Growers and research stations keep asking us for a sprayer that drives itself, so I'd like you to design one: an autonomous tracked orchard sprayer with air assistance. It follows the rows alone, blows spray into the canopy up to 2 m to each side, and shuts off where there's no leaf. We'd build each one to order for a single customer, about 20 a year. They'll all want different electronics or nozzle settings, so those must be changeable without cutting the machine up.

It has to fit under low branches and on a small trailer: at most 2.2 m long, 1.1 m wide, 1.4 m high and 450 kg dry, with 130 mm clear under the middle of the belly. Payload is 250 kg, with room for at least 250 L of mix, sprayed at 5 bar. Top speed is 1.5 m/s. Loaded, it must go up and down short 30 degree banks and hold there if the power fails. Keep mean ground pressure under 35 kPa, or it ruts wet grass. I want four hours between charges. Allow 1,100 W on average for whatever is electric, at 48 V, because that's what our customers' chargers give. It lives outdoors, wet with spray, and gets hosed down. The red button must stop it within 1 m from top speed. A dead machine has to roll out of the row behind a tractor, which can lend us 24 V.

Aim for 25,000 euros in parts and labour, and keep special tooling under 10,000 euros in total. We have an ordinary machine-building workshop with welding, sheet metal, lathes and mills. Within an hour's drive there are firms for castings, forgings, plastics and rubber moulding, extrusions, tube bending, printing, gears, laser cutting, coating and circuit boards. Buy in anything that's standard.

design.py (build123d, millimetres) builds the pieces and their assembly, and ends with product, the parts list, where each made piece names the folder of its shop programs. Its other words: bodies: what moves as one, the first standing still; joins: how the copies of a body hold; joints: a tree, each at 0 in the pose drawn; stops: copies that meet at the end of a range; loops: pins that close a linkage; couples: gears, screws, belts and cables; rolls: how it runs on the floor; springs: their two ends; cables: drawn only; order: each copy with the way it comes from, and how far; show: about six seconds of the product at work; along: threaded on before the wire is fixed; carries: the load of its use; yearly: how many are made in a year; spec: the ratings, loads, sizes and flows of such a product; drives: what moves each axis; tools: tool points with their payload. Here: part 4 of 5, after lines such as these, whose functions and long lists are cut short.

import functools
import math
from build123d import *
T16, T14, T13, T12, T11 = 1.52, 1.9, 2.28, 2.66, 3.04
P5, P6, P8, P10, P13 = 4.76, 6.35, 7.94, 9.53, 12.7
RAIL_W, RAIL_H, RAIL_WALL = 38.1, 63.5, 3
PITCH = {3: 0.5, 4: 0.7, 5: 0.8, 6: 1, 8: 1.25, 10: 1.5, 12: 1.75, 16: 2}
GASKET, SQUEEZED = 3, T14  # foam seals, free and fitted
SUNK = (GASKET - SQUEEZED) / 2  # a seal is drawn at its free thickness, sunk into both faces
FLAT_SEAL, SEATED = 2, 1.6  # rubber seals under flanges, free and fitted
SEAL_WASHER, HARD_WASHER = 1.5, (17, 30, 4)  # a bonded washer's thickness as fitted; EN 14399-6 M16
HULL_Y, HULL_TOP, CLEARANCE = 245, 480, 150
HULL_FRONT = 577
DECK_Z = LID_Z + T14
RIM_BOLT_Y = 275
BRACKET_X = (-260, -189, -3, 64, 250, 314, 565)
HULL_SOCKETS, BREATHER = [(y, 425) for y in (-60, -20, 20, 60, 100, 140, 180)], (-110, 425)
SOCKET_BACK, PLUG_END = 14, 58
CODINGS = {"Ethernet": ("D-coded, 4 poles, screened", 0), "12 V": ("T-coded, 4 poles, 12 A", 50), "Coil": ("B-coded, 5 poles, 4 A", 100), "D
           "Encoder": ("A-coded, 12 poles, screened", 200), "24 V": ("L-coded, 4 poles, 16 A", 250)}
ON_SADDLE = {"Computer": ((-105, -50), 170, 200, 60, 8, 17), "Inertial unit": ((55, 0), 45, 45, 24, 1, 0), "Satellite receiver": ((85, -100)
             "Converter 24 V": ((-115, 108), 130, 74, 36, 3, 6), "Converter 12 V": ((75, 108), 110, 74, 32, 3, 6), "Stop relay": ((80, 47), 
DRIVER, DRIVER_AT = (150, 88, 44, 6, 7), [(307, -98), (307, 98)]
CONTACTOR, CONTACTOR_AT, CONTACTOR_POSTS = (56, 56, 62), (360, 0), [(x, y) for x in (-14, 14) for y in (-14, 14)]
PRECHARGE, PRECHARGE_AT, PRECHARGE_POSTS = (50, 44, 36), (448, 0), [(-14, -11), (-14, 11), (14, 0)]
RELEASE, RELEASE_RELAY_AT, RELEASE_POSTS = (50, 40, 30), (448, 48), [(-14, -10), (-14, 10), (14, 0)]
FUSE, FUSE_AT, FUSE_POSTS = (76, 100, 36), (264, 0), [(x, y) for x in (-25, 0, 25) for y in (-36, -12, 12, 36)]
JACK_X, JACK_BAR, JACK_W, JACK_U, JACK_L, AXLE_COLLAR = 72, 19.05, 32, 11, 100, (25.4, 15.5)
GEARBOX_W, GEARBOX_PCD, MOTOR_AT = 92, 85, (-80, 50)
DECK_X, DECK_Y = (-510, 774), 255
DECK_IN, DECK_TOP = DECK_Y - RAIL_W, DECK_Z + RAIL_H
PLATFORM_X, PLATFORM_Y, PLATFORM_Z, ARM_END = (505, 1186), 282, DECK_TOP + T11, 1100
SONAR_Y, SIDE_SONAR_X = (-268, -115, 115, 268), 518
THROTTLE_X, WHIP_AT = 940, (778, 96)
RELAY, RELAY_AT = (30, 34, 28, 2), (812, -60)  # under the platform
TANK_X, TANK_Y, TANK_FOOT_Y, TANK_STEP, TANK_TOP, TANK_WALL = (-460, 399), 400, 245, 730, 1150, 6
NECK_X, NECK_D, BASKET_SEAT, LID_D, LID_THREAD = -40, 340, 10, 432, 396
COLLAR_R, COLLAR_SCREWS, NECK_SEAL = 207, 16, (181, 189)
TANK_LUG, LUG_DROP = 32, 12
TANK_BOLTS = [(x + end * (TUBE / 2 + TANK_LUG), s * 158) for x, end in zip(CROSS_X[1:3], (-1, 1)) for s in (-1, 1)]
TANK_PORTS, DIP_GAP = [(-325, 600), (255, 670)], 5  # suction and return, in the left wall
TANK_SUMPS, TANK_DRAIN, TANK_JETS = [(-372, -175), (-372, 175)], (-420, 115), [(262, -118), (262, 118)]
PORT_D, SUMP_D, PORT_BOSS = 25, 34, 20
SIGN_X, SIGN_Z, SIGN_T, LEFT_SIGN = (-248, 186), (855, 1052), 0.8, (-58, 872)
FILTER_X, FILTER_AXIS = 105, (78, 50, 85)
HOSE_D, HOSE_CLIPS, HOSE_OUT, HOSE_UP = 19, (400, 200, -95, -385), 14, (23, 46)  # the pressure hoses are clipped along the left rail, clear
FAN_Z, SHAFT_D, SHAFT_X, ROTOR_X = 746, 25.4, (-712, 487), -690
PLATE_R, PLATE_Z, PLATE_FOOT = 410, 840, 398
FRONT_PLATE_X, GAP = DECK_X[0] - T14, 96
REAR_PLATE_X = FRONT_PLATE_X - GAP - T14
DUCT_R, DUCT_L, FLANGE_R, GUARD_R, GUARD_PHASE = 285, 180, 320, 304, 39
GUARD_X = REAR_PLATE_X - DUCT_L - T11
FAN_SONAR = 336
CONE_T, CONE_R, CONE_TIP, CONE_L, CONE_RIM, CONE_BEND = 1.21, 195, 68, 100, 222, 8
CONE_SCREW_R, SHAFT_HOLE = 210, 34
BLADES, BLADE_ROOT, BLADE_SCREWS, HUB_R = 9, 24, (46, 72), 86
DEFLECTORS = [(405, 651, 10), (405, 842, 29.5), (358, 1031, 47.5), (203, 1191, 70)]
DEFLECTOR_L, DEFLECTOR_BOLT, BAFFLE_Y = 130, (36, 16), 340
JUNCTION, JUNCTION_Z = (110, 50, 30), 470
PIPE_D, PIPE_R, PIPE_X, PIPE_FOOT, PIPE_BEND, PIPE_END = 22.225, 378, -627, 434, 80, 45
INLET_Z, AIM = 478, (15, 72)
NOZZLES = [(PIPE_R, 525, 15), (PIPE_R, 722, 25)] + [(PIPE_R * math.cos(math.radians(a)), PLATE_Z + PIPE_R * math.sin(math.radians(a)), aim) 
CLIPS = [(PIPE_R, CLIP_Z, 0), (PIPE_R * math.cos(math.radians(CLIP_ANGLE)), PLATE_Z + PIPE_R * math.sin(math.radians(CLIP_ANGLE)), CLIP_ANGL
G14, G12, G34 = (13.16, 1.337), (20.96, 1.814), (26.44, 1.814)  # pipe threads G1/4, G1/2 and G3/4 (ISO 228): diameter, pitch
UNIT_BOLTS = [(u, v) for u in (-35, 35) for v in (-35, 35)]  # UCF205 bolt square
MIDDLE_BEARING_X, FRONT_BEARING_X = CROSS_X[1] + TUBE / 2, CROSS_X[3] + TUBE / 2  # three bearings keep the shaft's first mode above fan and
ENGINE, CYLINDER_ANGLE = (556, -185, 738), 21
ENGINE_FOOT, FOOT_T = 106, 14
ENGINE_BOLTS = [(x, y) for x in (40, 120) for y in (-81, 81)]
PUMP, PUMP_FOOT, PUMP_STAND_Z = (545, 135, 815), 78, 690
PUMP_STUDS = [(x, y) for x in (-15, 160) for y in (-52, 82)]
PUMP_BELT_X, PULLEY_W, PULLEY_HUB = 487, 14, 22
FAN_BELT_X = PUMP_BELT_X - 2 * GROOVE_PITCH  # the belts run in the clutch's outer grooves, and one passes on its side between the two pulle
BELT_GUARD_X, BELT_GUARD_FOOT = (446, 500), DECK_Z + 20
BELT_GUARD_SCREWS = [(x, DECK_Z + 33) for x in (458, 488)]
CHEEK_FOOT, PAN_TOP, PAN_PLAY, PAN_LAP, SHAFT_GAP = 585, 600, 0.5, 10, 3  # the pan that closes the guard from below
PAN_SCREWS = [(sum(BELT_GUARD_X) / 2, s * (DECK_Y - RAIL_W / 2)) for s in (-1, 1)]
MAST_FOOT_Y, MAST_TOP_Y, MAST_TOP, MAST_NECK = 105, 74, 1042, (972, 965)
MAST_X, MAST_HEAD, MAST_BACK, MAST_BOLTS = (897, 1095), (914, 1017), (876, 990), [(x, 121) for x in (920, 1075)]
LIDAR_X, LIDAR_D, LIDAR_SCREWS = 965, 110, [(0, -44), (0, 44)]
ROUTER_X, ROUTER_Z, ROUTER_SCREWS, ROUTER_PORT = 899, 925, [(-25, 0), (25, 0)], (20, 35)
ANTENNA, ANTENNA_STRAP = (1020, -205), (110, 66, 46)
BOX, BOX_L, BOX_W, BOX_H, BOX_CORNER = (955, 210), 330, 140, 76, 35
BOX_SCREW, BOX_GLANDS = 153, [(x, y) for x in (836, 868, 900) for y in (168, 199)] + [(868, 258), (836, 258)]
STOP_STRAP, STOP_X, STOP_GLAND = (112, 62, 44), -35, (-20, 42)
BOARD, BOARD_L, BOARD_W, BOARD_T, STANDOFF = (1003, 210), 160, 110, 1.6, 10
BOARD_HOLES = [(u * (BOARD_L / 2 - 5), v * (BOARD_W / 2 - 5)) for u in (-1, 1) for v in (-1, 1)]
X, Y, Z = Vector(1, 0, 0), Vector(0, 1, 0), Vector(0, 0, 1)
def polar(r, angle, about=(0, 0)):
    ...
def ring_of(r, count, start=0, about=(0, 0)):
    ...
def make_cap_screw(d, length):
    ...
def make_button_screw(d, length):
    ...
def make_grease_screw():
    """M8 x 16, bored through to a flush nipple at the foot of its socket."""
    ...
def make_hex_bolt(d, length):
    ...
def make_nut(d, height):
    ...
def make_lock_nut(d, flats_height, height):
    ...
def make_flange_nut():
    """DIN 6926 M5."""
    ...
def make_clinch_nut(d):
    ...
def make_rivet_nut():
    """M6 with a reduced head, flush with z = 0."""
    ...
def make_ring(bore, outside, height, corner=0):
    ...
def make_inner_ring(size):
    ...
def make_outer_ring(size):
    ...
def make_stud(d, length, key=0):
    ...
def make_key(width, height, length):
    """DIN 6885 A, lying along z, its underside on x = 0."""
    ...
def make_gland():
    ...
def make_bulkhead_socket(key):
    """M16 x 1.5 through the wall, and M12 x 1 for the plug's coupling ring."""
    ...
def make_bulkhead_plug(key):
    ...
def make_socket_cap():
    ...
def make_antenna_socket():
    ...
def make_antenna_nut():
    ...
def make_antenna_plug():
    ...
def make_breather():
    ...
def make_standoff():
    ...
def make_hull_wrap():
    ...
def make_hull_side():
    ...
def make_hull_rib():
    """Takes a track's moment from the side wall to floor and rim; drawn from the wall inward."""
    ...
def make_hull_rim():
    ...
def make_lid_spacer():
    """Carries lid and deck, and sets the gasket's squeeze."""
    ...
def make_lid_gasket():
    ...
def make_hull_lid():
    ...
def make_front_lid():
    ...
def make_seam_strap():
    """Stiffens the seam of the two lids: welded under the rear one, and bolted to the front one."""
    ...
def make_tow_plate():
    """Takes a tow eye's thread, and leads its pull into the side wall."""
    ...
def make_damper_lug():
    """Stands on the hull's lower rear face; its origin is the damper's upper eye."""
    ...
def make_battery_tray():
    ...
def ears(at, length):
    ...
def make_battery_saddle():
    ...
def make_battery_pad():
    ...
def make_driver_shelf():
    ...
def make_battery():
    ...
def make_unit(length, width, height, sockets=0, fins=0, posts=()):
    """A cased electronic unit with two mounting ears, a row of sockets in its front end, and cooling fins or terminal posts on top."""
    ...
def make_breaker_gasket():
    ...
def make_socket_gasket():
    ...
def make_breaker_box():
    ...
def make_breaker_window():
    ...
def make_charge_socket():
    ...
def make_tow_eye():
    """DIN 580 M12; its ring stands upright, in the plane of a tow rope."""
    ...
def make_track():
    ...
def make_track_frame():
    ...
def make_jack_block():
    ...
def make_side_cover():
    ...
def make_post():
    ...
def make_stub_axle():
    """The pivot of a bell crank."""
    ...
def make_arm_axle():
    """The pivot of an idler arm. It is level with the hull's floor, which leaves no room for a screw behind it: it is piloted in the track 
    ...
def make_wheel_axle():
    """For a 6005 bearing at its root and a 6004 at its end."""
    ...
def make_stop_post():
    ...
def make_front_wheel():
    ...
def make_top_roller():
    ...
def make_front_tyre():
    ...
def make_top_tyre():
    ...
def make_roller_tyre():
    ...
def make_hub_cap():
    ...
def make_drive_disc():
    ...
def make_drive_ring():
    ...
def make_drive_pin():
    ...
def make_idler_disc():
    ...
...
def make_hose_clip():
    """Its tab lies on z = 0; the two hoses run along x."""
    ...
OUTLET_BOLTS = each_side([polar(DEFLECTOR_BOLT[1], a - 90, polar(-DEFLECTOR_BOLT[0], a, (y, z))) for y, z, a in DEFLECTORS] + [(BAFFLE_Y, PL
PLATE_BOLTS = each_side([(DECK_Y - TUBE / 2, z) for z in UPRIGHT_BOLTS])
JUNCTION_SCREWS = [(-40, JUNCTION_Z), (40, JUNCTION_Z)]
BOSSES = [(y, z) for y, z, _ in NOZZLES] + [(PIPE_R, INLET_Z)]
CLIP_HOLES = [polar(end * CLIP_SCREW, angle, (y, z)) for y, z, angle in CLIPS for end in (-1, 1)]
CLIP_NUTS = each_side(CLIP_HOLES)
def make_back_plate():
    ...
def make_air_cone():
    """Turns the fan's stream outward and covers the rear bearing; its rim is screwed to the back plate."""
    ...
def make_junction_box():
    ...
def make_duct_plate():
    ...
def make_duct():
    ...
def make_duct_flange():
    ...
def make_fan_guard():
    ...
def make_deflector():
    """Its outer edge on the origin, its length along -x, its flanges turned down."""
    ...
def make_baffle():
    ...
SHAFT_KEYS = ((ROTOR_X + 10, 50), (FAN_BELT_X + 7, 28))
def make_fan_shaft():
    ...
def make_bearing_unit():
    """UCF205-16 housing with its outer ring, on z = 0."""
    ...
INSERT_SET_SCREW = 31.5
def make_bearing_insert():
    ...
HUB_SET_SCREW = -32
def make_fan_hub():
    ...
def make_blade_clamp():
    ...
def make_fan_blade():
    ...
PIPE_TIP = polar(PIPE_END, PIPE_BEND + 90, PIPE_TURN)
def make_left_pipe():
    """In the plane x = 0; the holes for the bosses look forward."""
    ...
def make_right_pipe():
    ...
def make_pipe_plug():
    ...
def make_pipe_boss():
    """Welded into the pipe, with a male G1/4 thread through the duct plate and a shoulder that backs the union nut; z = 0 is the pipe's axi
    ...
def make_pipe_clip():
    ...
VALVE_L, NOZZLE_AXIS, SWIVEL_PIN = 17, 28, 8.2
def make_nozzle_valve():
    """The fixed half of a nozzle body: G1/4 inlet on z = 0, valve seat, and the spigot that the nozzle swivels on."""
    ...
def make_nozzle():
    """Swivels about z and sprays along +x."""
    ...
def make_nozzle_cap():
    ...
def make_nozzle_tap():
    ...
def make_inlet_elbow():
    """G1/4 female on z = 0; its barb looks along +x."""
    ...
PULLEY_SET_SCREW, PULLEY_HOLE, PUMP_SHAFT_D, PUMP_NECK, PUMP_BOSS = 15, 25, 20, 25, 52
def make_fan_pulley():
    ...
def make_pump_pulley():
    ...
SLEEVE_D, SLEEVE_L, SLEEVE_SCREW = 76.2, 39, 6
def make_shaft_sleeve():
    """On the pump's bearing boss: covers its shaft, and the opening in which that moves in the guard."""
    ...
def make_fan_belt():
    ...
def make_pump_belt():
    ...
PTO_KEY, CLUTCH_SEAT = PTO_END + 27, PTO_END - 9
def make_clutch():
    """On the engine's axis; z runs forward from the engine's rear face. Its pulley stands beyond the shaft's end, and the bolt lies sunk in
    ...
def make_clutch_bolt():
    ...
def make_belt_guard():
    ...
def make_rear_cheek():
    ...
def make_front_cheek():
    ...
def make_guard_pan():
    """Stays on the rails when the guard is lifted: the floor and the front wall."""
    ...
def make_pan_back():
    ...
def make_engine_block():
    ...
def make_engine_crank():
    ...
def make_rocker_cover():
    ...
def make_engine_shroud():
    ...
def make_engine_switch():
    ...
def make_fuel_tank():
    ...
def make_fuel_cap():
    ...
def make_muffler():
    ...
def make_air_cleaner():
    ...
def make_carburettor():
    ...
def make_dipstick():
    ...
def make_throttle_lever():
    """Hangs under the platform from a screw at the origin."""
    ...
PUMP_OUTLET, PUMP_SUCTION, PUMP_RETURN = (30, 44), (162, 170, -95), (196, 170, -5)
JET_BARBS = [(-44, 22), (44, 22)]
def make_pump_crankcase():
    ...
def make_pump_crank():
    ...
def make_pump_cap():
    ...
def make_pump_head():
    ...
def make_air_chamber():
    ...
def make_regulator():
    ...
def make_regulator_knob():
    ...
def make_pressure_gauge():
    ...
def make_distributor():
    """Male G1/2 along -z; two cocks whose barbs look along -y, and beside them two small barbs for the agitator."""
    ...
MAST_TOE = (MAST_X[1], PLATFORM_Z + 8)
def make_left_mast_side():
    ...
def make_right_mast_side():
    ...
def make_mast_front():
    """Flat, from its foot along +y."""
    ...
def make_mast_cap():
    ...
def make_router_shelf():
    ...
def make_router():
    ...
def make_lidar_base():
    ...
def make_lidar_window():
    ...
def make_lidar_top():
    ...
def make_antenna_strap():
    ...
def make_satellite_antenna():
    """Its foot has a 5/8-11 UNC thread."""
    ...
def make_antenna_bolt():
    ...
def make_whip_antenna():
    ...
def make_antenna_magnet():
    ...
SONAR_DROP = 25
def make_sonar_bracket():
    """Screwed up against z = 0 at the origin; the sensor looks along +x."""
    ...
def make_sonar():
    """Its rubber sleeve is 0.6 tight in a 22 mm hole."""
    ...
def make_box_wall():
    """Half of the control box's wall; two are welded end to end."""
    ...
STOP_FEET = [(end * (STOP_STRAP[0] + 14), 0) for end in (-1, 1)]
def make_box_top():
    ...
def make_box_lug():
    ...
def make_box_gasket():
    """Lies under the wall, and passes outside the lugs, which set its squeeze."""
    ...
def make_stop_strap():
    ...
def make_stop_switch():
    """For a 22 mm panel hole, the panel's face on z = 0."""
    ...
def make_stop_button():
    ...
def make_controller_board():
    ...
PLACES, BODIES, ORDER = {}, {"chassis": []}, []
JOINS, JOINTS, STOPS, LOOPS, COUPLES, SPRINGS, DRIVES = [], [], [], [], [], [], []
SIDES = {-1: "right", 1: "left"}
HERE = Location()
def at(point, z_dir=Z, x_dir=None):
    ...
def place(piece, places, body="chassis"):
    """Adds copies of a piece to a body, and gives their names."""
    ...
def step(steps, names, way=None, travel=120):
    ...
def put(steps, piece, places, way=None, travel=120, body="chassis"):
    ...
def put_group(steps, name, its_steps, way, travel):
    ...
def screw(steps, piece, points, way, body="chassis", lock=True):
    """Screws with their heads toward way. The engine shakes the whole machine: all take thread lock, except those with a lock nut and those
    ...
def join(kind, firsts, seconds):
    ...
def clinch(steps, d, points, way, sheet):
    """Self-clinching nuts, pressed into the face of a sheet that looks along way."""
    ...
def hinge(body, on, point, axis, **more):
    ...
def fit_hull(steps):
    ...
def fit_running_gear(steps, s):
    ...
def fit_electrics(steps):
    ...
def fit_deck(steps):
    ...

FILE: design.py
def fit_spray_line(steps, s):
    """One pipe with its five nozzles, on the duct plate."""
    side, aside, face = SIDES[s], [], REAR_PLATE_X + T14
    pipe = put(aside, f"{side.title()} pipe", Pos(PIPE_X, 0, 0))
    join("weld", pipe, put(aside, "Pipe boss", [at((PIPE_X, s * y, z), X) for y, z in BOSSES], X, 20))
    tip = Vector(0, s * polar(1, PIPE_BEND + 90)[0], polar(1, PIPE_BEND + 90)[1])
    for point, way in (((PIPE_X, s * PIPE_R, PIPE_FOOT), -Z), ((PIPE_X, s * PIPE_TIP[0], PIPE_TIP[1]), tip)):
        join("weld", pipe, put(aside, "Pipe plug", at(point, way), way, 10))
    put_group(steps, f"{side} pipe", aside, -X, 220)
    toward = lambda angle: Vector(0, s * polar(1, angle)[0], polar(1, angle)[1])
    put(steps, "Pipe clip", [at((REAR_PLATE_X, s * y, z), -X, toward(angle + 90)) for y, z, angle in CLIPS], -X, 40)
    screw(steps, "Button screw M4x6", [(REAR_PLATE_X - 1.2, s * y, z) for y, z in CLIP_HOLES], -X)
    for k, (y, z, aim) in enumerate(NOZZLES):
        body, fixed, swung = f"{side} nozzle {k + 1}", at((face, s * y, z), X, toward(sum(AIM) / 2)), at((face, s * y, z), X, toward(aim))
        valve, nozzle = place("Nozzle valve", fixed), place("Nozzle", swung, body)
        step(steps, valve + nozzle + place("Nozzle cap", swung, body) + place("Nozzle tap", swung, body), X, 20)
        hinge(body, "chassis", (face + NOZZLE_AXIS, s * y, z), X * s, range=[AIM[0] - aim, AIM[1] - aim], holds_by=valve + nozzle)
    put(steps, "Inlet elbow", at((face, s * PIPE_R, INLET_Z), X, toward(165 if s < 0 else -40)), X, 20)


def between_flanges(steps, piece, x, way):
    """Nuts or bolts inside the flanges of deflectors and baffle; they come in from the side."""
    for y, z in OUTLET_BOLTS:
        angle = next((a for *tip, a in DEFLECTORS if math.dist(tip, (abs(y), z)) < DEFLECTOR_L / 2), 0)
        reach, rise = polar(DEFLECTOR_L, angle)
        steps.append({"put": place(piece, at((x, y, z), way)), "path": [list(way * 20), [0, round(math.copysign(reach, y), 1), round(rise, 1)]]})


def fit_fan(steps):
    aside, cone_screws = [], ring_of(CONE_SCREW_R, 4, 45, (0, FAN_Z))
    back = put(aside, "Back plate", at((FRONT_PLATE_X, 0, 0), X))
    clinch(aside, 6, [(DECK_X[0], y, z) for y, z in cone_screws], X, back)
    put_group(steps, "back plate", aside, -X, 30)
    screw(steps, "Hex bolt M6x20", [(FRONT_PLATE_X, y, z) for y, z in PLATE_BOLTS], -X)
    put(steps, "Junction box", at((FRONT_PLATE_X, 0, JUNCTION_Z), -X), -X, 30)
    screw(steps, "Cap screw M4x8", [(DECK_X[0], y, z) for y, z in JUNCTION_SCREWS], X)
    units = ((FRONT_PLATE_X, -X), (MIDDLE_BEARING_X + P8, X), (FRONT_BEARING_X + P8, X))  # the middle one is bolted tight last, in line with the shaft
    for x, way in units:
        step(steps, place("Bearing unit", at((x, 0, FAN_Z), way)) + place("Bearing insert", at((x, 0, FAN_Z), way, Z), "fan"), way, 40)
        screw(steps, "Hex bolt M10x25", [Vector(x, u, FAN_Z + v) + way * 13 for u, v in UNIT_BOLTS], way)
    aside = []
    join("weld", put(aside, "Guard pan", HERE), put(aside, "Pan back", at((BELT_GUARD_X[0] - PAN_PLAY - T16, 0, 0), X), -X, 20))
    steps += [{"group": "guard pan", "steps": aside}, {"put": ["@guard pan"], "path": [[0, 0, 4], [6, 0, 0], [0, 0, 300]]}]
    screw(steps, "Button screw M6x20", [(x, y, DECK_TOP + T16) for x, y in PAN_SCREWS], Z)
    line = at((0, 0, FAN_Z), X, -Z)
    put(steps, "Fan shaft", line, -X, 1100, "fan")
    screw(steps, "Set screw M6x6", [Vector(x, 0, FAN_Z + SHAFT_D / 2 + 6) + way * INSERT_SET_SCREW for x, way in units], Z, "fan")
    for middle, length in SHAFT_KEYS:
        put(steps, f"Key 8x7x{length}", line * Pos(SHAFT_D / 2 - 4, 0, middle), -Z, 15, "fan")
    put(steps, "Fan pulley", line * Pos(0, 0, FAN_BELT_X), X, 45, "fan")
    screw(steps, "Set screw M8x10", [(FAN_BELT_X + PULLEY_SET_SCREW, 0, FAN_Z + SHAFT_D / 2 + 10)], Z, "fan")
    put(steps, "Air cone", at((FRONT_PLATE_X - CONE_T - CONE_L, 0, FAN_Z), X), -X, 220)
    screw(steps, "Button screw M6x10", [(FRONT_PLATE_X - CONE_T, y, z) for y, z in cone_screws], -X)
    hub = at((ROTOR_X, 0, FAN_Z), -X, -Z)
    rotor = place("Fan hub", hub, "fan") + place("Fan blade", [hub * Rot(0, 0, 360 * k / BLADES) for k in range(BLADES)], "fan") + place("Blade clamp", hub * Pos(0, 0, BLADE_ROOT / 2), "fan")
    step(steps, rotor, -X, 100)
    put(steps, "End washer", line * Pos(0, 0, SHAFT_X[0] - 4), -X, 10, "fan")
    screw(steps, "Hex bolt M8x20", [(SHAFT_X[0] - 4, 0, FAN_Z)], -X, "fan")
    screw(steps, "Set screw M8x10", [(ROTOR_X - HUB_SET_SCREW, 0, FAN_Z + SHAFT_D / 2 + 10)], Z, "fan")
    aside, built, bolts = [], [], ring_of(GUARD_R, 6, GUARD_PHASE, (0, FAN_Z))
    plate, flange = put(aside, "Duct plate", at((REAR_PLATE_X, 0, 0), X)), put(built, "Duct flange", at((GUARD_X, 0, FAN_Z), X))
    clinch(aside, 4, [(REAR_PLATE_X + T14, y, z) for y, z in CLIP_NUTS], X, plate)
    clinch(built, 6, [(GUARD_X + T11, y, z) for y, z in bolts], X, flange)
    join("weld", put(aside, "Duct", at((REAR_PLATE_X, 0, FAN_Z), -X, -Z), -X, 30), plate + flange)
    put_group(aside, "duct flange", built, -X, 30)
    middle = FRONT_PLATE_X - GAP / 2
    for s in SIDES:
        for y, z, angle in DEFLECTORS:
            (dy, dz), (ny, nz) = polar(1, angle), polar(1, angle + 90)
            put(aside, "Deflector", at((middle, s * y, z), (0, s * ny, nz), (0, s * dy, dz)), X, 20)
    put(aside, "Baffle", at((middle, 0, PLATE_FOOT), Z, Y), X, 20)
    screw(aside, "Button screw M6x12", [(REAR_PLATE_X, y, z) for y, z in OUTLET_BOLTS], -X)
    between_flanges(aside, "Nut M6", REAR_PLATE_X + T14 + T12, X)
    for s in SIDES:
        fit_spray_line(aside, s)
    put_group(steps, "duct", aside, -X, 330)
    between_flanges(steps, "Hex bolt M6x16, thread lock", FRONT_PLATE_X - T12, -X)
    put(steps, "Nut M6", [at((DECK_X[0], y, z), X) for y, z in OUTLET_BOLTS], X, 14)
    put(steps, "Fan guard", at((GUARD_X, 0, FAN_Z), -X, (0, *polar(1, GUARD_PHASE))), -X, 30)
    screw(steps, "Hex bolt M6x16", [(GUARD_X - 5, y, z) for y, z in bolts], -X)
    join("press", flange, put(steps, "Ultrasonic sensor", at((GUARD_X, 0, FAN_Z - FAN_SONAR), -X), -X, 30))
    hinge("fan", "chassis", (ROTOR_X, 0, FAN_Z), -X)

def fit_tank(steps):
    aside, neck, screws = [], Pos(NECK_X, 0, TANK_TOP + SQUEEZED), ring_of(COLLAR_R, COLLAR_SCREWS, 30, (NECK_X, 0))
    tank = put(aside, "Tank", HERE)
    ports = [at((x, TANK_FOOT_Y, z), Y, X) for x, z in TANK_PORTS] + [at((*TANK_DRAIN, DECK_TOP), -Z, -X)]
    bosses = put(aside, "Port boss", ports[:2], Y, 20) + put(aside, "Port boss", ports[2], -Z, 20)
    join("weld", tank, bosses)
    dip = place("Dip tube", ports[0])
    aside.append({"put": dip, "path": [[0, -25, 0], [0, 0, 350], [NECK_X - TANK_PORTS[0][0], -200, 0], [0, 0, 260]]})
    join("press", bosses[:1], dip)
    join("weld", tank, put(aside, "Sump elbow", [at((x, y, DECK_TOP), -Z, Y * (-y / abs(y))) for x, y in TANK_SUMPS], -Z, 20))
    join("weld", tank, put(aside, "Agitator jet", [at((x, y, DECK_TOP), -Z, X) for x, y in TANK_JETS], -Z, 35))
    join("weld", tank, put(aside, "Tank boss", [at((x, y, DECK_TOP), -Z) for x, y in TANK_BOLTS], -Z, 30))
    suction, back, drain = (port * Pos(0, 0, PORT_BOSS) for port in ports)  # screwed in with PTFE tape
    cock, lever = place("Suction cock", suction), place("Cock lever", suction, "suction cock")
    step(aside, cock + lever, Y, 20)
    hinge("suction cock", "chassis", (suction * Pos(COCK.origin)).position, Z, range=[0, 90], holds_by=cock + lever)
    put(aside, "Tank elbow", back, Y, 20)
    put(aside, "Drain cock", drain, -Z, 20)
    put(aside, "Collar gasket", Pos(NECK_X, 0, TANK_TOP - SUNK), Z, 30)
    collar = put(aside, "Lid collar", neck, Z, 30)
    put(aside, "Sealing washer M5", [Pos(x, y, TANK_TOP + SQUEEZED + 3) for x, y in screws], Z, 20)
    screw(aside, "Button screw M5x25", [(x, y, TANK_TOP + SQUEEZED + 3 + SEAL_WASHER) for x, y in screws], Z, lock=False)
    for x, y in screws:
        aside.append({"put": place("Flange nut", at((x, y, TANK_TOP - TANK_WALL), -Z)), "path": [[0, 0, -15], [(NECK_X - x) / 2, -y / 2, 0], [0, 0, 80]]})
    signs = put(aside, "Right sign", HERE, -Y, 20) + put(aside, "Left sign", Pos(LEFT_SIGN[0], TANK_Y, LEFT_SIGN[1]), Y, 20)
    join("weld", tank, signs)  # these are heat-fused, since glue doesn't hold on polyethylene
    put_group(steps, "tank", aside, Z, 750)
    seats = [(x, y, DECK_TOP - LUG_DROP - P5 - 4) for x, y in TANK_BOLTS]
    put(steps, "Heavy washer", [Pos(seat) for seat in seats], -Z, 10)
    screw(steps, "Hex bolt M8x20", seats, -Z)
    join("rests", put(steps, "Fill basket", neck * Pos(0, 0, BASKET_SEAT), Z, 230), collar)
    put(steps, "Neck seal", neck * Pos(0, 0, 13 - (SEATED + FLAT_SEAL) / 2), Z, 20)
    put(steps, "Tank lid", neck, Z, 30, "tank lid")
    JOINTS.append({"name": "tank lid", "type": "screw", "on": "chassis", "moves": "tank lid", "at": [NECK_X, 0, TANK_TOP], "axis": list(Z), "pitch": 4, "range": [0, 810], "comes_out": True})
    return tank


ENGINE_PARTS = ("Engine block", "Rocker cover", "Engine shroud", "Engine switch", "Fuel tank", "Fuel cap", "Muffler", "Air cleaner", "Carburettor", "Dipstick")
PUMP_PARTS = ("Pump crankcase", "Pump cap", "Pump head", "Air chamber", "Regulator", "Regulator knob", "Pressure gauge")


def fit_power_pack(steps):
    aside, line = [], at(ENGINE, X, -Z)
    step(aside, [place(part, Pos(*ENGINE))[0] for part in ENGINE_PARTS] + place("Engine crank", line, "engine"))
    put(aside, "Clutch", line, -X, 120, "engine")  # drawn engaged, hub and drum as one
    put(aside, "Clutch bolt, thread lock", at(Vector(ENGINE) + X * CLUTCH_SEAT, -X), -X, 55, "engine")
    put_group(steps, "engine", aside, Z, 600)
    seats = [Vector(ENGINE) + Vector(x, y, -ENGINE_FOOT - P5 - 4) for x, y in ENGINE_BOLTS]
    for seat, (_, y) in zip(seats, ENGINE_BOLTS):  # laid on the engine's feet with a spanner, which holds them
        put(steps, "Lock nut M8", Pos(seat + Z * (4 + P5 + FOOT_T)), Y * math.copysign(1, y), 30)
    put(steps, "Heavy washer", [Pos(seat) for seat in seats], -Z, 10)
    screw(steps, "Hex bolt M8x35", seats, -Z, lock=False)
    studs, foot = [(PUMP[0] + x, PUMP[1] + y) for x, y in PUMP_STUDS], PUMP[2] - PUMP_FOOT
    screw(steps, "Stud M10x100", [(x, y, PUMP_STAND_Z + 82) for x, y in studs], Z, lock=False)
    put(steps, "Lock nut M10", [at((x, y, PUMP_STAND_Z - P5), -Z) for x, y in studs], -Z, 20)
    for z in (PUMP_STAND_Z, foot - 8.4):
        put(steps, "Nut M10", [Pos(x, y, z) for x, y in studs], Z, 90)
    aside = []
    step(aside, [place(part, Pos(*PUMP))[0] for part in PUMP_PARTS] + place("Pump crank", at(PUMP, X, -Z), "pump"))
    put(aside, "Shaft sleeve", at(PUMP, -X, -Z), -X, 90)
    screw(aside, "Set screw M6x6", [Vector(PUMP) + Vector(-SLEEVE_SCREW, 0, PUMP_BOSS / 2 + 6)], Z)
    put(aside, "Pump pulley", at((PUMP_BELT_X, *PUMP[1:]), -X, -Z), -X, 50, "pump")
    screw(aside, "Set screw M8x10", [(PUMP_BELT_X - PULLEY_SET_SCREW, PUMP[1], PUMP[2] + PUMP_SHAFT_D / 2 + 10)], Z, "pump")
    put(aside, "Distributor", at(Vector(PUMP) + Vector(PUMP_OUTLET[0], 196, PUMP_OUTLET[1]), Y, -X), Y, 25)  # sealed with PTFE tape
    put_group(steps, "pump", aside, Z, 500)
    put(steps, "Lock nut M10", [Pos(x, y, foot + 8) for x, y in studs], Z, 30)
    hinge("engine", "chassis", ENGINE, -X)
    hinge("pump", "chassis", PUMP, -X)
    DRIVES.append({"joint": "engine", "by": ["Engine block-1", "Engine crank-1"], "rated": 12, "peak": 13, "speed": 21600})
    for body, x in (("fan", FAN_BELT_X), ("pump", PUMP_BELT_X)):
        belt = place(f"{body.title()} belt", at((x, 0, 0), X))
        steps.append({"put": belt, "in_place": "wound"})  # an endless belt, laid on with the engine slid inward
        COUPLES.append({"follows": body, "drive": "engine", "between": [f"{body.title()} pulley-1", "Clutch-1"], "belt": belt[0]})
    aside = []
    join("weld", put(aside, "Belt guard", HERE), put(aside, "Rear cheek", at((BELT_GUARD_X[0], 0, 0), X), -X, 20) + put(aside, "Front cheek", at((BELT_GUARD_X[1] - T16, 0, 0), X), X, 20))
    put_group(steps, "belt guard", aside, Z, 700)
    for s in SIDES:
        screw(steps, "Button screw M6x20", [(x, s * (DECK_Y + T14), z) for x, z in BELT_GUARD_SCREWS], Y * s)


def fit_sonar(steps, point, way):
    """A bracket under point, with its sensor looking along way."""
    bracket = put(steps, "Sensor bracket", at(point, Z, way), -Z, 20)
    screw(steps, "Button screw M6x10", [Vector(point) - Z * T12], -Z)
    join("press", bracket, put(steps, "Ultrasonic sensor", at(Vector(point) + way * SONAR_SCREW - Z * SONAR_DROP, way), way, 25))


def fit_platform(steps, platform):
    aside, slope = [], Vector(MAST_NECK[1] - MAST_TOE[1], 0, MAST_TOE[0] - MAST_NECK[0]).normalized()
    walls = put(aside, "Right mast side", HERE)
    inside = put(aside, "Mast front", at((MAST_TOE[0], 0, MAST_TOE[1]), slope, Y), Y, 20) + put(aside, "Router shelf", Pos(ROUTER_X, 0, ROUTER_Z), Y, 20)
    walls += put(aside, "Left mast side", HERE, Y, 20)
    join("weld", walls, inside + put(aside, "Mast cap", HERE, Z, 80))
    lidar = Pos(LIDAR_X, 0, MAST_TOP + T14)
    step(aside, [place(part, lidar)[0] for part in ("Lidar base", "Lidar window", "Lidar top")], Z, 20)
    screw(aside, "Cap screw M5x10", [(LIDAR_X + u, v, MAST_TOP) for u, v in LIDAR_SCREWS], -Z)
    put(aside, "Router", Pos(ROUTER_X, 0, ROUTER_Z), -X, 130)
    screw(aside, "Cap screw M4x8", [(ROUTER_X + u, v, ROUTER_Z - T14) for u, v in ROUTER_SCREWS], -Z, lock=False)
    put_group(steps, "mast", aside, Z, 100)
    screw(steps, "Button screw M6x10", [(x, s * y, PLATFORM_Z + T14) for x, y in MAST_BOLTS for s in SIDES], Z)
    put(steps, "Cable gland", [at((x, y, DECK_TOP), -Z) for x, y in BOX_GLANDS], -Z, 15)
    for x, y in BOX_GLANDS:
        put(steps, "Gland nut", Pos(x, y, PLATFORM_Z), Z, 15)
    spots = [(BOARD[0] + u, BOARD[1] + v) for u, v in BOARD_HOLES]
    put(steps, "Standoff", [Pos(x, y, PLATFORM_Z) for x, y in spots], Z, 15)
    put(steps, "Controller board", Pos(*BOARD, PLATFORM_Z + STANDOFF), Z, 30)
    screw(steps, "Cap screw M3x6", [(x, y, PLATFORM_Z + STANDOFF + BOARD_T) for x, y in spots], Z)
    aside, seat, foot = [], Pos(*BOX, PLATFORM_Z), Pos(*BOX, PLATFORM_Z + SQUEEZED)
    put(steps, "Box gasket", seat, Z, 40)
    top = put(aside, "Box top", foot * Pos(0, 0, BOX_H))
    clinch(aside, 5, [(foot * Pos(*spot, BOX_H)).position for spot in STOP_FEET], -Z, top)
    halves = put(aside, "Box wall", foot, -Z, 20) + put(aside, "Box wall", foot * Rot(0, 0, 180), -Z, 20)
    join("weld", halves, top + put(aside, "Box lug", [seat, seat * Rot(0, 0, 180)], -Z, 20))
    roof = foot * Pos(0, 0, BOX_H + T13)
    put(aside, "Cable gland", roof * Pos(*STOP_GLAND), Z, 15)
    put(aside, "Gland nut", foot * Pos(*STOP_GLAND, BOX_H - 8), -Z, 15)
    built, panel = [], roof * Pos(STOP_X, 0, STOP_STRAP[2])
    put(built, "Stop strap", roof)
    step(built, place("Stop switch", panel) + place("Stop button", panel, "stop button"), Z, 50)
    put(built, "Panel nut", panel * Pos(0, 0, -T11 - 6), -Z, 40)
    put_group(aside, "stop", built, Z, 30)
    screw(aside, "Button screw M5x8", [(roof * Pos(*spot, T11)).position for spot in STOP_FEET], Z)
    JOINTS.append({"name": "stop button", "type": "slide", "on": "chassis", "moves": "stop button", "at": list(panel.position), "axis": list(-Z), "range": [0, 5], "holds_by": ["Stop switch-1", "Stop button-1"]})
    put_group(steps, "control box", aside, Z, 100)
    screw(steps, "Cap screw M6x10", [(BOX[0] + end * BOX_SCREW, BOX[1], DECK_TOP) for end in (-1, 1)], -Z)
    aside, seat = [], Pos(*ANTENNA, PLATFORM_Z + ANTENNA_STRAP[2])
    put(aside, "Antenna strap", Pos(*ANTENNA, PLATFORM_Z))
    put(aside, "Satellite antenna", seat, Z, 30)
    put(aside, "Antenna bolt", seat * Pos(0, 0, -T11) * Rot(180, 0, 0), -Z, 25)
    put_group(steps, "antenna", aside, Z, 100)
    screw(steps, "Button screw M6x10", [(x, y, PLATFORM_Z + T11) for x, y in STRAP_FEET], Z)
    aside = []
    whip, magnet = put(aside, "Whip antenna", Pos(*WHIP_AT, PLATFORM_Z)), put(aside, "Antenna magnet", Pos(*WHIP_AT, PLATFORM_Z), -Z, 10)
    join("glue", whip, magnet)
    join("magnet", magnet, platform)
    put_group(steps, "whip", aside, Z, 30)
    put(steps, "Throttle lever", Pos(*THROTTLE_SCREW, DECK_TOP), -Z, 20)
    screw(steps, "Cap screw M6x12", [(*THROTTLE_SCREW, DECK_TOP - 5)], -Z)
    put(steps, "Ignition relay", at((*RELAY_AT, DECK_TOP), -Z), -Z, 20)
    screw(steps, "Cap screw M4x10", [(x, y, DECK_TOP - 3) for x, y in ears(RELAY_AT, RELAY[0])], -Z)
    for y in SONAR_Y:
        fit_sonar(steps, (PLATFORM_X[1] - SONAR_SCREW, y, DECK_TOP), X)


def fit_sprayer(steps):
    """The deck is completed on trestles, lowered on the hull, bolted through the rim and plugged in."""
    aside = []
    platform = fit_deck(aside)
    fit_fan(aside)
    tank = fit_tank(aside)
    fit_power_pack(aside)
    fit_platform(aside, platform)
    put_group(steps, "sprayer", aside, Z, 200)
    for s in SIDES:
        put(steps, "Clamp bar", [Pos(x, s * RIM_BOLT_Y, HULL_TOP - P8) for x in BRACKET_X[:-1]], Y * s, 60)
        put(steps, "Front clamp bar", Pos(BRACKET_X[-1], s * RIM_BOLT_Y, HULL_TOP - P8), Y * s, 60)
        screw(steps, "Hex bolt M6x20", [(x, s * RIM_BOLT_Y, DECK_Z + T11) for x in BRACKET_X], Z)
        fit_sonar(steps, (SIDE_SONAR_X, s * RIM_BOLT_Y, HULL_TOP - P8), Y * s)
    rail = Vector(FILTER_X, DECK_Y, DECK_Z + RAIL_H / 2)
    put(steps, "Suction filter", at(rail, Y, X), Y, 60)
    screw(steps, "Hex bolt M6x20", [rail + Y * 4], Y)
    clips = [Vector(x, rail.Y, rail.Z) for x in HOSE_CLIPS]
    put(steps, "Hose clip", [at(spot, Y, X) for spot in clips], Y, 30)
    screw(steps, "Hex bolt M6x20", [spot + Y * 3 for spot in clips], Y)
    for name, spot in zip(("Antenna", *CODINGS), HULL_SOCKETS):
        put(steps, f"{name} plug", at((HULL_FRONT, *spot), X), X, 20)
    join("rests", tank, put(steps, "Handset", Pos(-362, -190, TANK_TOP), Z, 20))


fit_hull(ORDER)
for track_side in SIDES:
    fit_running_gear(ORDER, track_side)
fit_electrics(ORDER)
fit_sprayer(ORDER)


def copies(piece, shape):
    return [spot * shape for spot in PLACES[piece]]


if __name__ == "__main__":
    assembly = Compound(children=[
        *copies("Hull wrap", make_hull_wrap()),  # Hull wrap
        *copies("Driver shelf", make_driver_shelf()),  # Driver shelf
        *copies("Battery tray", make_battery_tray()),  # Battery tray
        *copies("Damper lug", make_damper_lug()),  # Damper lug
        *copies("Hull side", make_hull_side()),  # Hull side
        *copies("Hull rib", make_hull_rib()),  # Hull rib
        *copies("Hull rim", make_hull_rim()),  # Hull rim
        *copies("Tow eye", make_tow_eye()),  # Tow eye
        *copies("Tow plate", make_tow_plate()),  # Tow plate
        *copies("Antenna socket", make_antenna_socket()),  # Antenna socket
        *copies("Antenna nut", make_antenna_nut()),  # Antenna nut
        *copies("Antenna plug", make_antenna_plug()),  # Antenna plug
        *copies("Ethernet socket", make_bulkhead_socket(CODINGS["Ethernet"][1])),  # Ethernet socket
        *copies("Ethernet plug", make_bulkhead_plug(CODINGS["Ethernet"][1])),  # Ethernet plug
        *copies("12 V socket", make_bulkhead_socket(CODINGS["12 V"][1])),  # 12 V socket
        *copies("12 V plug", make_bulkhead_plug(CODINGS["12 V"][1])),  # 12 V plug
        *copies("Coil socket", make_bulkhead_socket(CODINGS["Coil"][1])),  # Coil socket
        *copies("Coil plug", make_bulkhead_plug(CODINGS["Coil"][1])),  # Coil plug
        *copies("Data socket", make_bulkhead_socket(CODINGS["Data"][1])),  # Data socket
        *copies("Data plug", make_bulkhead_plug(CODINGS["Data"][1])),  # Data plug
        *copies("Encoder socket", make_bulkhead_socket(CODINGS["Encoder"][1])),  # Encoder socket
        *copies("Encoder plug", make_bulkhead_plug(CODINGS["Encoder"][1])),  # Encoder plug
        *copies("24 V socket", make_bulkhead_socket(CODINGS["24 V"][1])),  # 24 V socket
        *copies("24 V plug", make_bulkhead_plug(CODINGS["24 V"][1])),  # 24 V plug
        *copies("Release socket", make_bulkhead_socket(300)),  # Release socket
        *copies("Socket cap", make_socket_cap()),  # Socket cap
        *copies("Breather", make_breather()),  # Breather
        *copies("Breaker gasket", make_breaker_gasket()),  # Breaker gasket
        *copies("Socket gasket", make_socket_gasket()),  # Socket gasket
        *copies("Cable gland", make_gland()),  # Cable gland
        *copies("Main breaker", make_breaker_box()),  # Main breaker
        *copies("Breaker window", make_breaker_window()),  # Breaker window
        *copies("Charge socket", make_charge_socket()),  # Charge socket
        *copies("Track frame", make_track_frame()),  # Track frame
        *copies("Jack block", make_jack_block()),  # Jack block
        *copies("Stub axle", make_stub_axle()),  # Stub axle
        *copies("Arm axle", make_arm_axle()),  # Arm axle
        *copies("Stop post", make_stop_post()),  # Stop post
        *copies("Post", make_post()),  # Post
        *copies("Wheel axle", make_wheel_axle()),  # Wheel axle
        *copies("Gearbox case", make_gearbox_case()),  # Gearbox case
        *copies("Gearbox output", make_gearbox_output()),  # Gearbox output
        *copies("Gearbox input", make_gearbox_input()),  # Gearbox input
        *copies("Motor stator", make_motor_stator()),  # Motor stator
        *copies("Motor rotor", make_motor_rotor()),  # Motor rotor
        *copies("Bearing housing", make_bearing_housing()),  # Bearing housing
        *copies("Bearing 6205 outer ring", make_outer_ring(6205)),  # Bearing 6205 outer ring
        *copies("Bearing 6205 inner ring", make_inner_ring(6205)),  # Bearing 6205 inner ring
        *copies("Bearing spacer", make_bearing_spacer()),  # Bearing spacer
        *copies("Drive shaft", make_drive_shaft()),  # Drive shaft
        *copies("Shaft seal", make_ring(40, 52, 7)),  # Shaft seal
        *copies("Encoder coupling", make_encoder_coupling()),  # Encoder coupling
        *copies("Encoder bridge", make_encoder_bridge()),  # Encoder bridge
        *copies("Encoder body", make_encoder_body()),  # Encoder body
        *copies("Encoder shaft", make_encoder_shaft()),  # Encoder shaft
        *copies("Drive disc", make_drive_disc()),  # Drive disc
        *copies("Drive pin", make_drive_pin()),  # Drive pin
        *copies("Drive ring", make_drive_ring()),  # Drive ring
        *copies("Hub cap", make_hub_cap()),  # Hub cap
        *copies("Front wheel", make_front_wheel()),  # Front wheel
        *copies("Front tyre", make_front_tyre()),  # Front tyre
        *copies("Bearing 6004 outer ring", make_outer_ring(6004)),  # Bearing 6004 outer ring
        *copies("Bearing 6004 inner ring", make_inner_ring(6004)),  # Bearing 6004 inner ring
        *copies("Bearing 6005 outer ring", make_outer_ring(6005)),  # Bearing 6005 outer ring
        *copies("Bearing 6005 inner ring", make_inner_ring(6005)),  # Bearing 6005 inner ring
        *copies("Top roller", make_top_roller()),  # Top roller
        *copies("Top tyre", make_top_tyre()),  # Top tyre
        *copies("Pivot tube", make_pivot_tube()),  # Pivot tube
        *copies("Crank plate", make_crank_plate()),  # Crank plate
        *copies("Pivot bush", make_pivot_bush()),  # Pivot bush
        *copies("Bogie link", make_bogie_link()),  # Bogie link
        *copies("Bogie bush", make_bogie_bush()),  # Bogie bush
        *copies("Road roller", make_road_roller()),  # Road roller
        *copies("Roller tyre", make_roller_tyre()),  # Roller tyre
        *copies("Roller axle", make_roller_axle()),  # Roller axle
        *copies("Roller spacer", make_roller_spacer()),  # Roller spacer
        *copies("Bearing 6002 outer ring", make_outer_ring(6002)),  # Bearing 6002 outer ring
        *copies("Bearing 6002 inner ring", make_inner_ring(6002)),  # Bearing 6002 inner ring
        *copies("Cross pin", make_cross_pin()),  # Cross pin
        *copies("Bogie pin", make_bogie_pin()),  # Bogie pin
        *copies("Grease screw M8x16, thread lock", make_grease_screw()),  # Grease screw M8x16, thread lock
        *copies("Damper body", make_damper_body()),  # Damper body
        *copies("Damper rod", make_damper_rod()),  # Damper rod
        *copies("Damper spring", make_damper_spring()),  # Damper spring
        *copies("Eye spacer", make_eye_spacer()),  # Eye spacer
        *copies("Arm plate", make_arm_plate()),  # Arm plate
        *copies("Idler hub", make_idler_hub()),  # Idler hub
        *copies("Idler axle", make_idler_axle()),  # Idler axle
        *copies("Idler spacer", make_idler_spacer()),  # Idler spacer
        *copies("Axle collar", make_axle_collar()),  # Axle collar
        *copies("Idler disc", make_idler_disc()),  # Idler disc
        *copies("Idler pin", make_idler_pin()),  # Idler pin
        *copies("Damper sleeve", make_damper_sleeve()),  # Damper sleeve
        *copies("Damper stud", make_damper_stud()),  # Damper stud
        *copies("Track", make_track()),  # Track
        *copies("Arm cover", make_arm_cover()),  # Arm cover
        *copies("Cover spacer", make_cover_spacer()),  # Cover spacer
        *copies("Arm rim", make_arm_rim()),  # Arm rim
        *copies("Side cover", make_side_cover()),  # Side cover
        *copies("Servo driver", make_unit(*DRIVER)),  # Servo driver
        *copies("Contactor", make_unit(*CONTACTOR, posts=CONTACTOR_POSTS)),  # Contactor
        *copies("Precharge unit", make_unit(*PRECHARGE, posts=PRECHARGE_POSTS)),  # Precharge unit
        *copies("Release relay", make_unit(*RELEASE, posts=RELEASE_POSTS)),  # Release relay
        *copies("Stop relay", make_unit(*ON_SADDLE["Stop relay"][1:])),  # Stop relay
        *copies("Fuse box", make_unit(*FUSE, posts=FUSE_POSTS)),  # Fuse box
        *copies("Battery", make_battery()),  # Battery
        *copies("Battery saddle", make_battery_saddle()),  # Battery saddle
        *copies("Battery pad", make_battery_pad()),  # Battery pad
        *copies("Computer", make_unit(*ON_SADDLE["Computer"][1:])),  # Computer
        *copies("Inertial unit", make_unit(*ON_SADDLE["Inertial unit"][1:])),  # Inertial unit
        *copies("Satellite receiver", make_unit(*ON_SADDLE["Satellite receiver"][1:])),  # Satellite receiver
        *copies("Converter 24 V", make_unit(*ON_SADDLE["Converter 24 V"][1:])),  # Converter 24 V
        *copies("Converter 12 V", make_unit(*ON_SADDLE["Converter 12 V"][1:])),  # Converter 12 V
        *copies("Lid spacer", make_lid_spacer()),  # Lid spacer
        *copies("Lid gasket", make_lid_gasket()),  # Lid gasket
        *copies("Hull lid", make_hull_lid()),  # Hull lid
        *copies("Front lid", make_front_lid()),  # Front lid
        *copies("Seam strap", make_seam_strap()),  # Seam strap
        *copies("Right rail", make_right_rail()),  # Right rail
        *copies("Cross member", make_cross_member()),  # Cross member
        *copies("Left rail", make_left_rail()),  # Left rail
        *copies("Upright", make_upright()),  # Upright
        *copies("Rail cap", make_rail_cap()),  # Rail cap
        *copies("Platform arm", make_platform_arm()),  # Platform arm
        *copies("Rear bearing plate", make_rear_bearing_plate()),  # Rear bearing plate
        *copies("Middle bearing plate", make_middle_bearing_plate()),  # Middle bearing plate
        *copies("Tank stop", make_tank_stop()),  # Tank stop
        *copies("Tank lug", make_tank_lug()),  # Tank lug
        *copies("Front bearing plate", make_front_bearing_plate()),  # Front bearing plate
        *copies("Platform", make_platform()),  # Platform
        *copies("Engine stand", make_engine_stand()),  # Engine stand
        *copies("Pump stand", make_pump_stand()),  # Pump stand
        *copies("Tube plug", make_tube_plug()),  # Tube plug
        *copies("Angle bracket", make_angle_bracket()),  # Angle bracket
        *copies("Back plate", make_back_plate()),  # Back plate
        *copies("Junction box", make_junction_box()),  # Junction box
        *copies("Air cone", make_air_cone()),  # Air cone
        *copies("Bearing unit", make_bearing_unit()),  # Bearing unit
        *copies("Bearing insert", make_bearing_insert()),  # Bearing insert
        *copies("Fan shaft", make_fan_shaft()),  # Fan shaft
        *copies("Fan pulley", make_fan_pulley()),  # Fan pulley
        *copies("Fan hub", make_fan_hub()),  # Fan hub
        *copies("Fan blade", make_fan_blade()),  # Fan blade
        *copies("Blade clamp", make_blade_clamp()),  # Blade clamp
        *copies("Deflector", make_deflector()),  # Deflector
        *copies("Baffle", make_baffle()),  # Baffle
        *copies("Duct plate", make_duct_plate()),  # Duct plate
        *copies("Duct flange", make_duct_flange()),  # Duct flange
        *copies("Duct", make_duct()),  # Duct
        *copies("Right pipe", make_right_pipe()),  # Right pipe
        *copies("Pipe boss", make_pipe_boss()),  # Pipe boss
        *copies("Pipe plug", make_pipe_plug()),  # Pipe plug
        *copies("Pipe clip", make_pipe_clip()),  # Pipe clip
        *copies("Nozzle valve", make_nozzle_valve()),  # Nozzle valve
        *copies("Nozzle", make_nozzle()),  # Nozzle
        *copies("Nozzle cap", make_nozzle_cap()),  # Nozzle cap
        *copies("Nozzle tap", make_nozzle_tap()),  # Nozzle tap
        *copies("Inlet elbow", make_inlet_elbow()),  # Inlet elbow
        *copies("Left pipe", make_left_pipe()),  # Left pipe
        *copies("Fan guard", make_fan_guard()),  # Fan guard
        *copies("Ultrasonic sensor", make_sonar()),  # Ultrasonic sensor
        *copies("Tank", make_tank()),  # Tank
        *copies("Port boss", make_port_boss()),  # Port boss
        *copies("Tank elbow", make_tank_elbow()),  # Tank elbow
        *copies("Suction cock", make_suction_cock()),  # Suction cock
        *copies("Cock lever", make_cock_lever()),  # Cock lever
        *copies("Dip tube", make_dip_tube()),  # Dip tube
        *copies("Sump elbow", make_sump_elbow()),  # Sump elbow
        *copies("Agitator jet", make_agitator_jet()),  # Agitator jet
        *copies("Drain cock", make_drain_cock()),  # Drain cock
        *copies("Tank boss", make_tank_boss()),  # Tank boss
        *copies("Collar gasket", make_collar_gasket()),  # Collar gasket
        *copies("Lid collar", make_lid_collar()),  # Lid collar
        *copies("Neck seal", make_neck_seal()),  # Neck seal
        *copies("Right sign", make_right_sign()),  # Right sign
        *copies("Left sign", make_left_sign()),  # Left sign

        *copies("Fill basket", make_fill_basket()),  # Fill basket
        *copies("Tank lid", make_tank_lid()),  # Tank lid
        *copies("Engine block", make_engine_block()),  # Engine block
        *copies("Rocker cover", make_rocker_cover()),  # Rocker cover
        *copies("Engine shroud", make_engine_shroud()),  # Engine shroud
        *copies("Engine switch", make_engine_switch()),  # Engine switch
        *copies("Fuel tank", make_fuel_tank()),  # Fuel tank
        *copies("Fuel cap", make_fuel_cap()),  # Fuel cap
        *copies("Muffler", make_muffler()),  # Muffler
        *copies("Air cleaner", make_air_cleaner()),  # Air cleaner
        *copies("Carburettor", make_carburettor()),  # Carburettor
        *copies("Dipstick", make_dipstick()),  # Dipstick
        *copies("Engine crank", make_engine_crank()),  # Engine crank
        *copies("Clutch", make_clutch()),  # Clutch
        *copies("Clutch bolt, thread lock", make_clutch_bolt()),  # Clutch bolt, thread lock
        *copies("Pump crankcase", make_pump_crankcase()),  # Pump crankcase
        *copies("Pump cap", make_pump_cap()),  # Pump cap
        *copies("Pump head", make_pump_head()),  # Pump head
        *copies("Air chamber", make_air_chamber()),  # Air chamber
        *copies("Regulator", make_regulator()),  # Regulator
        *copies("Regulator knob", make_regulator_knob()),  # Regulator knob
        *copies("Pressure gauge", make_pressure_gauge()),  # Pressure gauge
        *copies("Pump crank", make_pump_crank()),  # Pump crank
        *copies("Pump pulley", make_pump_pulley()),  # Pump pulley
        *copies("Shaft sleeve", make_shaft_sleeve()),  # Shaft sleeve
        *copies("Distributor", make_distributor()),  # Distributor
        *copies("Fan belt", make_fan_belt()),  # Fan belt
        *copies("Pump belt", make_pump_belt()),  # Pump belt
        *copies("Belt guard", make_belt_guard()),  # Belt guard
        *copies("Rear cheek", make_rear_cheek()),  # Rear cheek
        *copies("Front cheek", make_front_cheek()),  # Front cheek
        *copies("Guard pan", make_guard_pan()),  # Guard pan
        *copies("Pan back", make_pan_back()),  # Pan back
        *copies("Right mast side", make_right_mast_side()),  # Right mast side
        *copies("Mast front", make_mast_front()),  # Mast front
        *copies("Router shelf", make_router_shelf()),  # Router shelf
        *copies("Left mast side", make_left_mast_side()),  # Left mast side
        *copies("Mast cap", make_mast_cap()),  # Mast cap
        *copies("Lidar base", make_lidar_base()),  # Lidar base
        *copies("Lidar window", make_lidar_window()),  # Lidar window
        *copies("Lidar top", make_lidar_top()),  # Lidar top
        *copies("Router", make_router()),  # Router
        *copies("Standoff", make_standoff()),  # Standoff
        *copies("Controller board", make_controller_board()),  # Controller board
        *copies("Box gasket", make_box_gasket()),  # Box gasket
        *copies("Box top", make_box_top()),  # Box top
        *copies("Box wall", make_box_wall()),  # Box wall
        *copies("Box lug", make_box_lug()),  # Box lug
        *copies("Stop strap", make_stop_strap()),  # Stop strap
        *copies("Stop switch", make_stop_switch()),  # Stop switch
        *copies("Stop button", make_stop_button()),  # Stop button
        *copies("Antenna strap", make_antenna_strap()),  # Antenna strap
        *copies("Satellite antenna", make_satellite_antenna()),  # Satellite antenna
        *copies("Antenna bolt", make_antenna_bolt()),  # Antenna bolt
        *copies("Whip antenna", make_whip_antenna()),  # Whip antenna
        *copies("Antenna magnet", make_antenna_magnet()),  # Antenna magnet
        *copies("Throttle lever", make_throttle_lever()),  # Throttle lever
        *copies("Ignition relay", make_unit(*RELAY)),  # Ignition relay
        *copies("Sensor bracket", make_sonar_bracket()),  # Sensor bracket
        *copies("Clamp bar", make_clamp_bar()),  # Clamp bar
        *copies("Front clamp bar", make_front_clamp_bar()),  # Front clamp bar
        *copies("Suction filter", make_suction_filter()),  # Suction filter
        *copies("Hose clip", make_hose_clip()),  # Hose clip
        *copies("Handset", make_handset()),  # Handset
        *copies("Clinch nut M4", make_clinch_nut(4)),  # Clinch nut M4
        *copies("Lock nut M10", make_lock_nut(10, 8.4, 11.4)),  # Lock nut M10
        *copies("Gland nut", make_nut(16, 8)),  # Gland nut
        *copies("Cap screw M4x25", make_cap_screw(4, 25)),  # Cap screw M4x25
        *copies("Cap screw M4x10, thread lock", make_cap_screw(4, 10)),  # Cap screw M4x10, thread lock
        *copies("Cap screw M4x12, thread lock", make_cap_screw(4, 12)),  # Cap screw M4x12, thread lock
        *copies("Nut M6", make_nut(6, 5.2)),  # Nut M6
        *copies("Nut M8", make_nut(8, 6.8)),  # Nut M8
        *copies("Hex bolt M8x100", make_hex_bolt(8, JACK_L)),  # Hex bolt M8x100
        *copies("Cap screw M16x25, thread lock", make_cap_screw(16, 25)),  # Cap screw M16x25, thread lock
        *copies("Hard washer", make_ring(*HARD_WASHER)),  # Hard washer
        *copies("Cap screw M8x12, thread lock", make_cap_screw(8, 12)),  # Cap screw M8x12, thread lock
        *copies("Cap screw M8x25, thread lock", make_cap_screw(8, 25)),  # Cap screw M8x25, thread lock
        *copies("Heavy washer", make_ring(8.4, 21, 4)),  # Heavy washer
        *copies("Hex bolt M8x20, thread lock", make_hex_bolt(8, 20)),  # Hex bolt M8x20, thread lock
        *copies("Cap screw M6x20, thread lock", make_cap_screw(6, 20)),  # Cap screw M6x20, thread lock
        *copies("Key 8x7x56", make_key(8, 7, 56)),  # Key 8x7x56
        *copies("Cap screw M8x35, thread lock", make_cap_screw(8, 35)),  # Cap screw M8x35, thread lock
        *copies("Cap screw M3x6, thread lock", make_cap_screw(3, 6)),  # Cap screw M3x6, thread lock
        *copies("Cap screw M6x12, thread lock", make_cap_screw(6, 12)),  # Cap screw M6x12, thread lock
        *copies("Set screw M4x6, thread lock", make_stud(4, 6, key=2)),  # Set screw M4x6, thread lock
        *copies("Cap screw M8x120, thread lock", make_cap_screw(8, 120)),  # Cap screw M8x120, thread lock
        *copies("Hub washer", make_ring(8.4, 32, 2)),  # Hub washer
        *copies("Button screw M8x16, thread lock", make_button_screw(8, 16)),  # Button screw M8x16, thread lock
        *copies("Button screw M5x16, thread lock", make_button_screw(5, 16)),  # Button screw M5x16, thread lock
        *copies("Axle washer", make_ring(8.4, 24, 2)),  # Axle washer
        *copies("Hex bolt M10x40, thread lock", make_hex_bolt(10, 40)),  # Hex bolt M10x40, thread lock
        *copies("Washer M10", make_ring(10.5, 20, 2)),  # Washer M10
        *copies("Cap screw M10x100, thread lock", make_cap_screw(10, 100)),  # Cap screw M10x100, thread lock
        *copies("Cap screw M8x45", make_cap_screw(8, 45)),  # Cap screw M8x45
        *copies("Lock nut M8", make_lock_nut(8, 6.8, 9.2)),  # Lock nut M8
        *copies("Button screw M6x35, thread lock", make_button_screw(6, 35)),  # Button screw M6x35, thread lock
        *copies("Cap screw M4x8, thread lock", make_cap_screw(4, 8)),  # Cap screw M4x8, thread lock
        *copies("Cap screw M6x10, thread lock", make_cap_screw(6, 10)),  # Cap screw M6x10, thread lock
        *copies("Hex bolt M6x16, thread lock", make_hex_bolt(6, 16)),  # Hex bolt M6x16, thread lock
        *copies("Clinch nut M6", make_clinch_nut(6)),  # Clinch nut M6
        *copies("Rivet nut", make_rivet_nut()),  # Rivet nut
        *copies("Hex bolt M6x12, thread lock", make_hex_bolt(6, 12)),  # Hex bolt M6x12, thread lock
        *copies("Hex bolt M10x25, thread lock", make_hex_bolt(10, 25)),  # Hex bolt M10x25, thread lock
        *copies("Set screw M6x6, thread lock", make_stud(6, 6, key=3)),  # Set screw M6x6, thread lock
        *copies("Key 8x7x50", make_key(8, 7, 50)),  # Key 8x7x50
        *copies("Key 8x7x28", make_key(8, 7, 28)),  # Key 8x7x28
        *copies("Set screw M8x10, thread lock", make_stud(8, 10, key=4)),  # Set screw M8x10, thread lock
        *copies("Button screw M4x6, thread lock", make_button_screw(4, 6)),  # Button screw M4x6, thread lock
        *copies("Button screw M6x12, thread lock", make_button_screw(6, 12)),  # Button screw M6x12, thread lock
        *copies("Button screw M5x25", make_button_screw(5, 25)),  # Button screw M5x25
        *copies("Flange nut", make_flange_nut()),  # Flange nut
        *copies("Sealing washer M5", make_ring(5.3, 10, SEAL_WASHER)),  # Sealing washer M5
        *copies("Sealing washer M6", make_ring(6.4, 14, SEAL_WASHER)),  # Sealing washer M6
        *copies("End washer", make_ring(8.4, 32, 4)),  # End washer
        *copies("Button screw M6x20, thread lock", make_button_screw(6, 20)),  # Button screw M6x20, thread lock
        *copies("Hex bolt M8x35", make_hex_bolt(8, 35)),  # Hex bolt M8x35
        *copies("Stud M10x100", make_stud(10, 100)),  # Stud M10x100
        *copies("Nut M10", make_nut(10, 8.4)),  # Nut M10
        *copies("Cap screw M5x10, thread lock", make_cap_screw(5, 10)),  # Cap screw M5x10, thread lock
        *copies("Cap screw M4x8", make_cap_screw(4, 8)),  # Cap screw M4x8
        *copies("Button screw M6x10, thread lock", make_button_screw(6, 10)),  # Button screw M6x10, thread lock
        *copies("Clinch nut M5", make_clinch_nut(5)),  # Clinch nut M5
        *copies("Panel nut", make_ring(22, 29, 6)),  # Panel nut
        *copies("Button screw M5x8, thread lock", make_button_screw(5, 8)),  # Button screw M5x8, thread lock
        *copies("Hex bolt M6x20, thread lock", make_hex_bolt(6, 20)),  # Hex bolt M6x20, thread lock
    ])


def made(material, finish, *names):
    return {name: {"folder": name.lower().replace(" ", "_"), "material": material, "finish": finish} for name in names}


def bought(name, finish, material, grams=None, threads=()):
    return {"bought": name, "finish": finish, "material": material, **({"grams": grams} if grams else {}), **({"threads": list(threads)} if threads else {})}


def thread(d, start, end, pitch=None, male=False):
    return {"male": male, "d": d, "pitch": pitch or PITCH[d], "from": list(start), "to": list(end)}


STANDARD = {"Cap screw": "ISO4762", "Button screw": "ISO7380", "Hex bolt": "ISO4017", "Set screw": "ISO4026", "Stud": "ROD", "Clinch nut": "CLINCH", "Nut": "ISO4032", "Lock nut": "ISO7040", "Washer": "ISO7089"}
GEARBOX = "right-angle hypoid gearbox 30:1, 25 mm hollow output, efficiency 90%"
MOTOR = "brushless servo motor 48 V 800 W, 80 mm flange, 2.55 N m, 3000 rpm rated, 5100 rpm top, with encoder and spring brake 4 N m, 24 V"
PETROL_ENGINE = "petrol engine 196 cc OHV 4.8 kW, 12 N m, 3600 rpm, recoil starter, 3/4 in keyed shaft"
PLUNGER_PUMP = "three-plunger spray pump 22 L/min 3.5 MPa with air chamber, regulator and gauge"
NOZZLE_BODY = "swivel nozzle body with G1/4 union nut and flat seal, friction joint, tap and solenoid valve 24 V 5 W, full cone 1.45 L/min at 0.5 MPa"
DAMPER = "coil-over damper 150 mm, stroke 39 mm, spring 49 N/mm, 103 mm free"
FLANGE_UNIT = "flange bearing unit UCF205-16, sealed"
LIDAR = "lidar 16 lines 360 deg 150 m, 12 V 12 W, Ethernet"
ENCODER = "incremental encoder 1000 pulses 5 V, 40 mm body, 6 mm shaft"
BREAKER = "DC main breaker 100 A 60 V and branch breakers 25 A, 10 A and 5 A in a window box, with charge display and buzzer"
ROTOR = "axial fan impeller 550 mm, nine glass-filled nylon blades on a die-cast hub, 25.4 mm bore, balanced to G6.3, 2900 rpm at most"
SUCTION_COCK = "elbow cock G3/4 male for 19 mm hose"
STOP = "emergency stop button 22 mm, latching, 2 NC, 6 A, IP67 all over, with potted lead"
HULL_PAINT, DECK_PAINT, WHITE, ALLOY = "#33352f paint", "#24251f paint", "#eeeeea paint", "#6b655a paint"
HALF = GEARBOX_W / 2
SOCKET_THREADS = [thread(16, (0, 0, 0), (0, 0, -SOCKET_BACK), 1.5, True), thread(12, (0, 0, 15), (0, 0, 3), 1, True)]
PLUG_THREADS, PORT_THREADS = [thread(12, (0, 0, 5), (0, 0, 16), 1)], [thread(G34[0], (0, 0, 0), (0, 0, -PORT_THREAD), G34[1], True)]


# ================================================================ Cables and hoses
def run(d, corners, finish="black rubber", r=None):
    """A cable on the chassis through corners, each rounded to radius r, or as widely as its legs allow."""
    corners = [Vector(c) for c in corners]
    ways, legs = [(b - a).normalized() for a, b in zip(corners, corners[1:])], [(b - a).length for a, b in zip(corners, corners[1:])]
    slopes = [0] + [math.tan(math.radians(a.get_angle(b)) / 2) + 1e-6 for a, b in zip(ways, ways[1:])] + [0]
    points = [(corners[0], ways[0])]
    for k in range(1, len(ways)):
        reach = slopes[k] * min(r or 4 * d, *(legs[j] / (slopes[j] + slopes[j + 1]) for j in (k - 1, k)))
        points += [(corners[k] - ways[k - 1] * reach, ways[k - 1]), (corners[k] + ways[k] * reach, ways[k])]
    points.append((corners[-1], ways[-1]))
    points = [point for point, after in zip(points, points[1:]) if (after[0] - point[0]).length > 1] + points[-1:]
    return {"d": d, "finish": finish, "through": [["chassis", [round(v, 1) for v in p], [round(v, 3) for v in way]] for p, way in points]}


def spot_on(piece, point, copy=1):
    return (PLACES[piece][copy - 1] * Pos(*point)).position


def lead(piece, point, way, length, copy=1):
    """The end of a cable on a piece, and the corner that lies length out from it."""
    return [spot_on(piece, point, copy), spot_on(piece, Vector(point) + way * length, copy)]


def socket(piece, k, length=34, copy=1):
    size = ON_SADDLE[piece][1:] if piece in ON_SADDLE else RELAY if piece == "Ignition relay" else DRIVER
    return lead(piece, (size[0] / 2 - 6, size[1] * ((k + 0.5) / size[3] - 0.5), size[2] / 2), X, length, copy)


# For each barb of a fitting: where the hose ends, and the way it leaves
BARBS = {"Tank elbow": [((25, 0, PORT_AXIS), X)], "Suction cock": [((60, 0, PORT_AXIS), X)], "Sump elbow": [((30, 0, SUMP_AXIS), X)], "Agitator jet": [((16, 0, JET_AXIS), X)],
         "Suction filter": [(Vector(FILTER_AXIS) + X * (70 * end), X * end) for end in (-1, 1)], "Inlet elbow": [((16, 0, 30), X)],
         "Pump head": [(Vector(end) + Z * 20, -Z) for end in (PUMP_SUCTION, PUMP_RETURN)], "Distributor": [((x, -48, 22), -Y) for x in (24, -24)] + [((x, -20, z), -Y) for x, z in JET_BARBS]}


def barb(piece, k, length, copy=1):
    return lead(piece, *BARBS[piece][k], length, copy)


def risen(corners, z):
    return corners + [Vector(corners[-1].X, corners[-1].Y, z)]
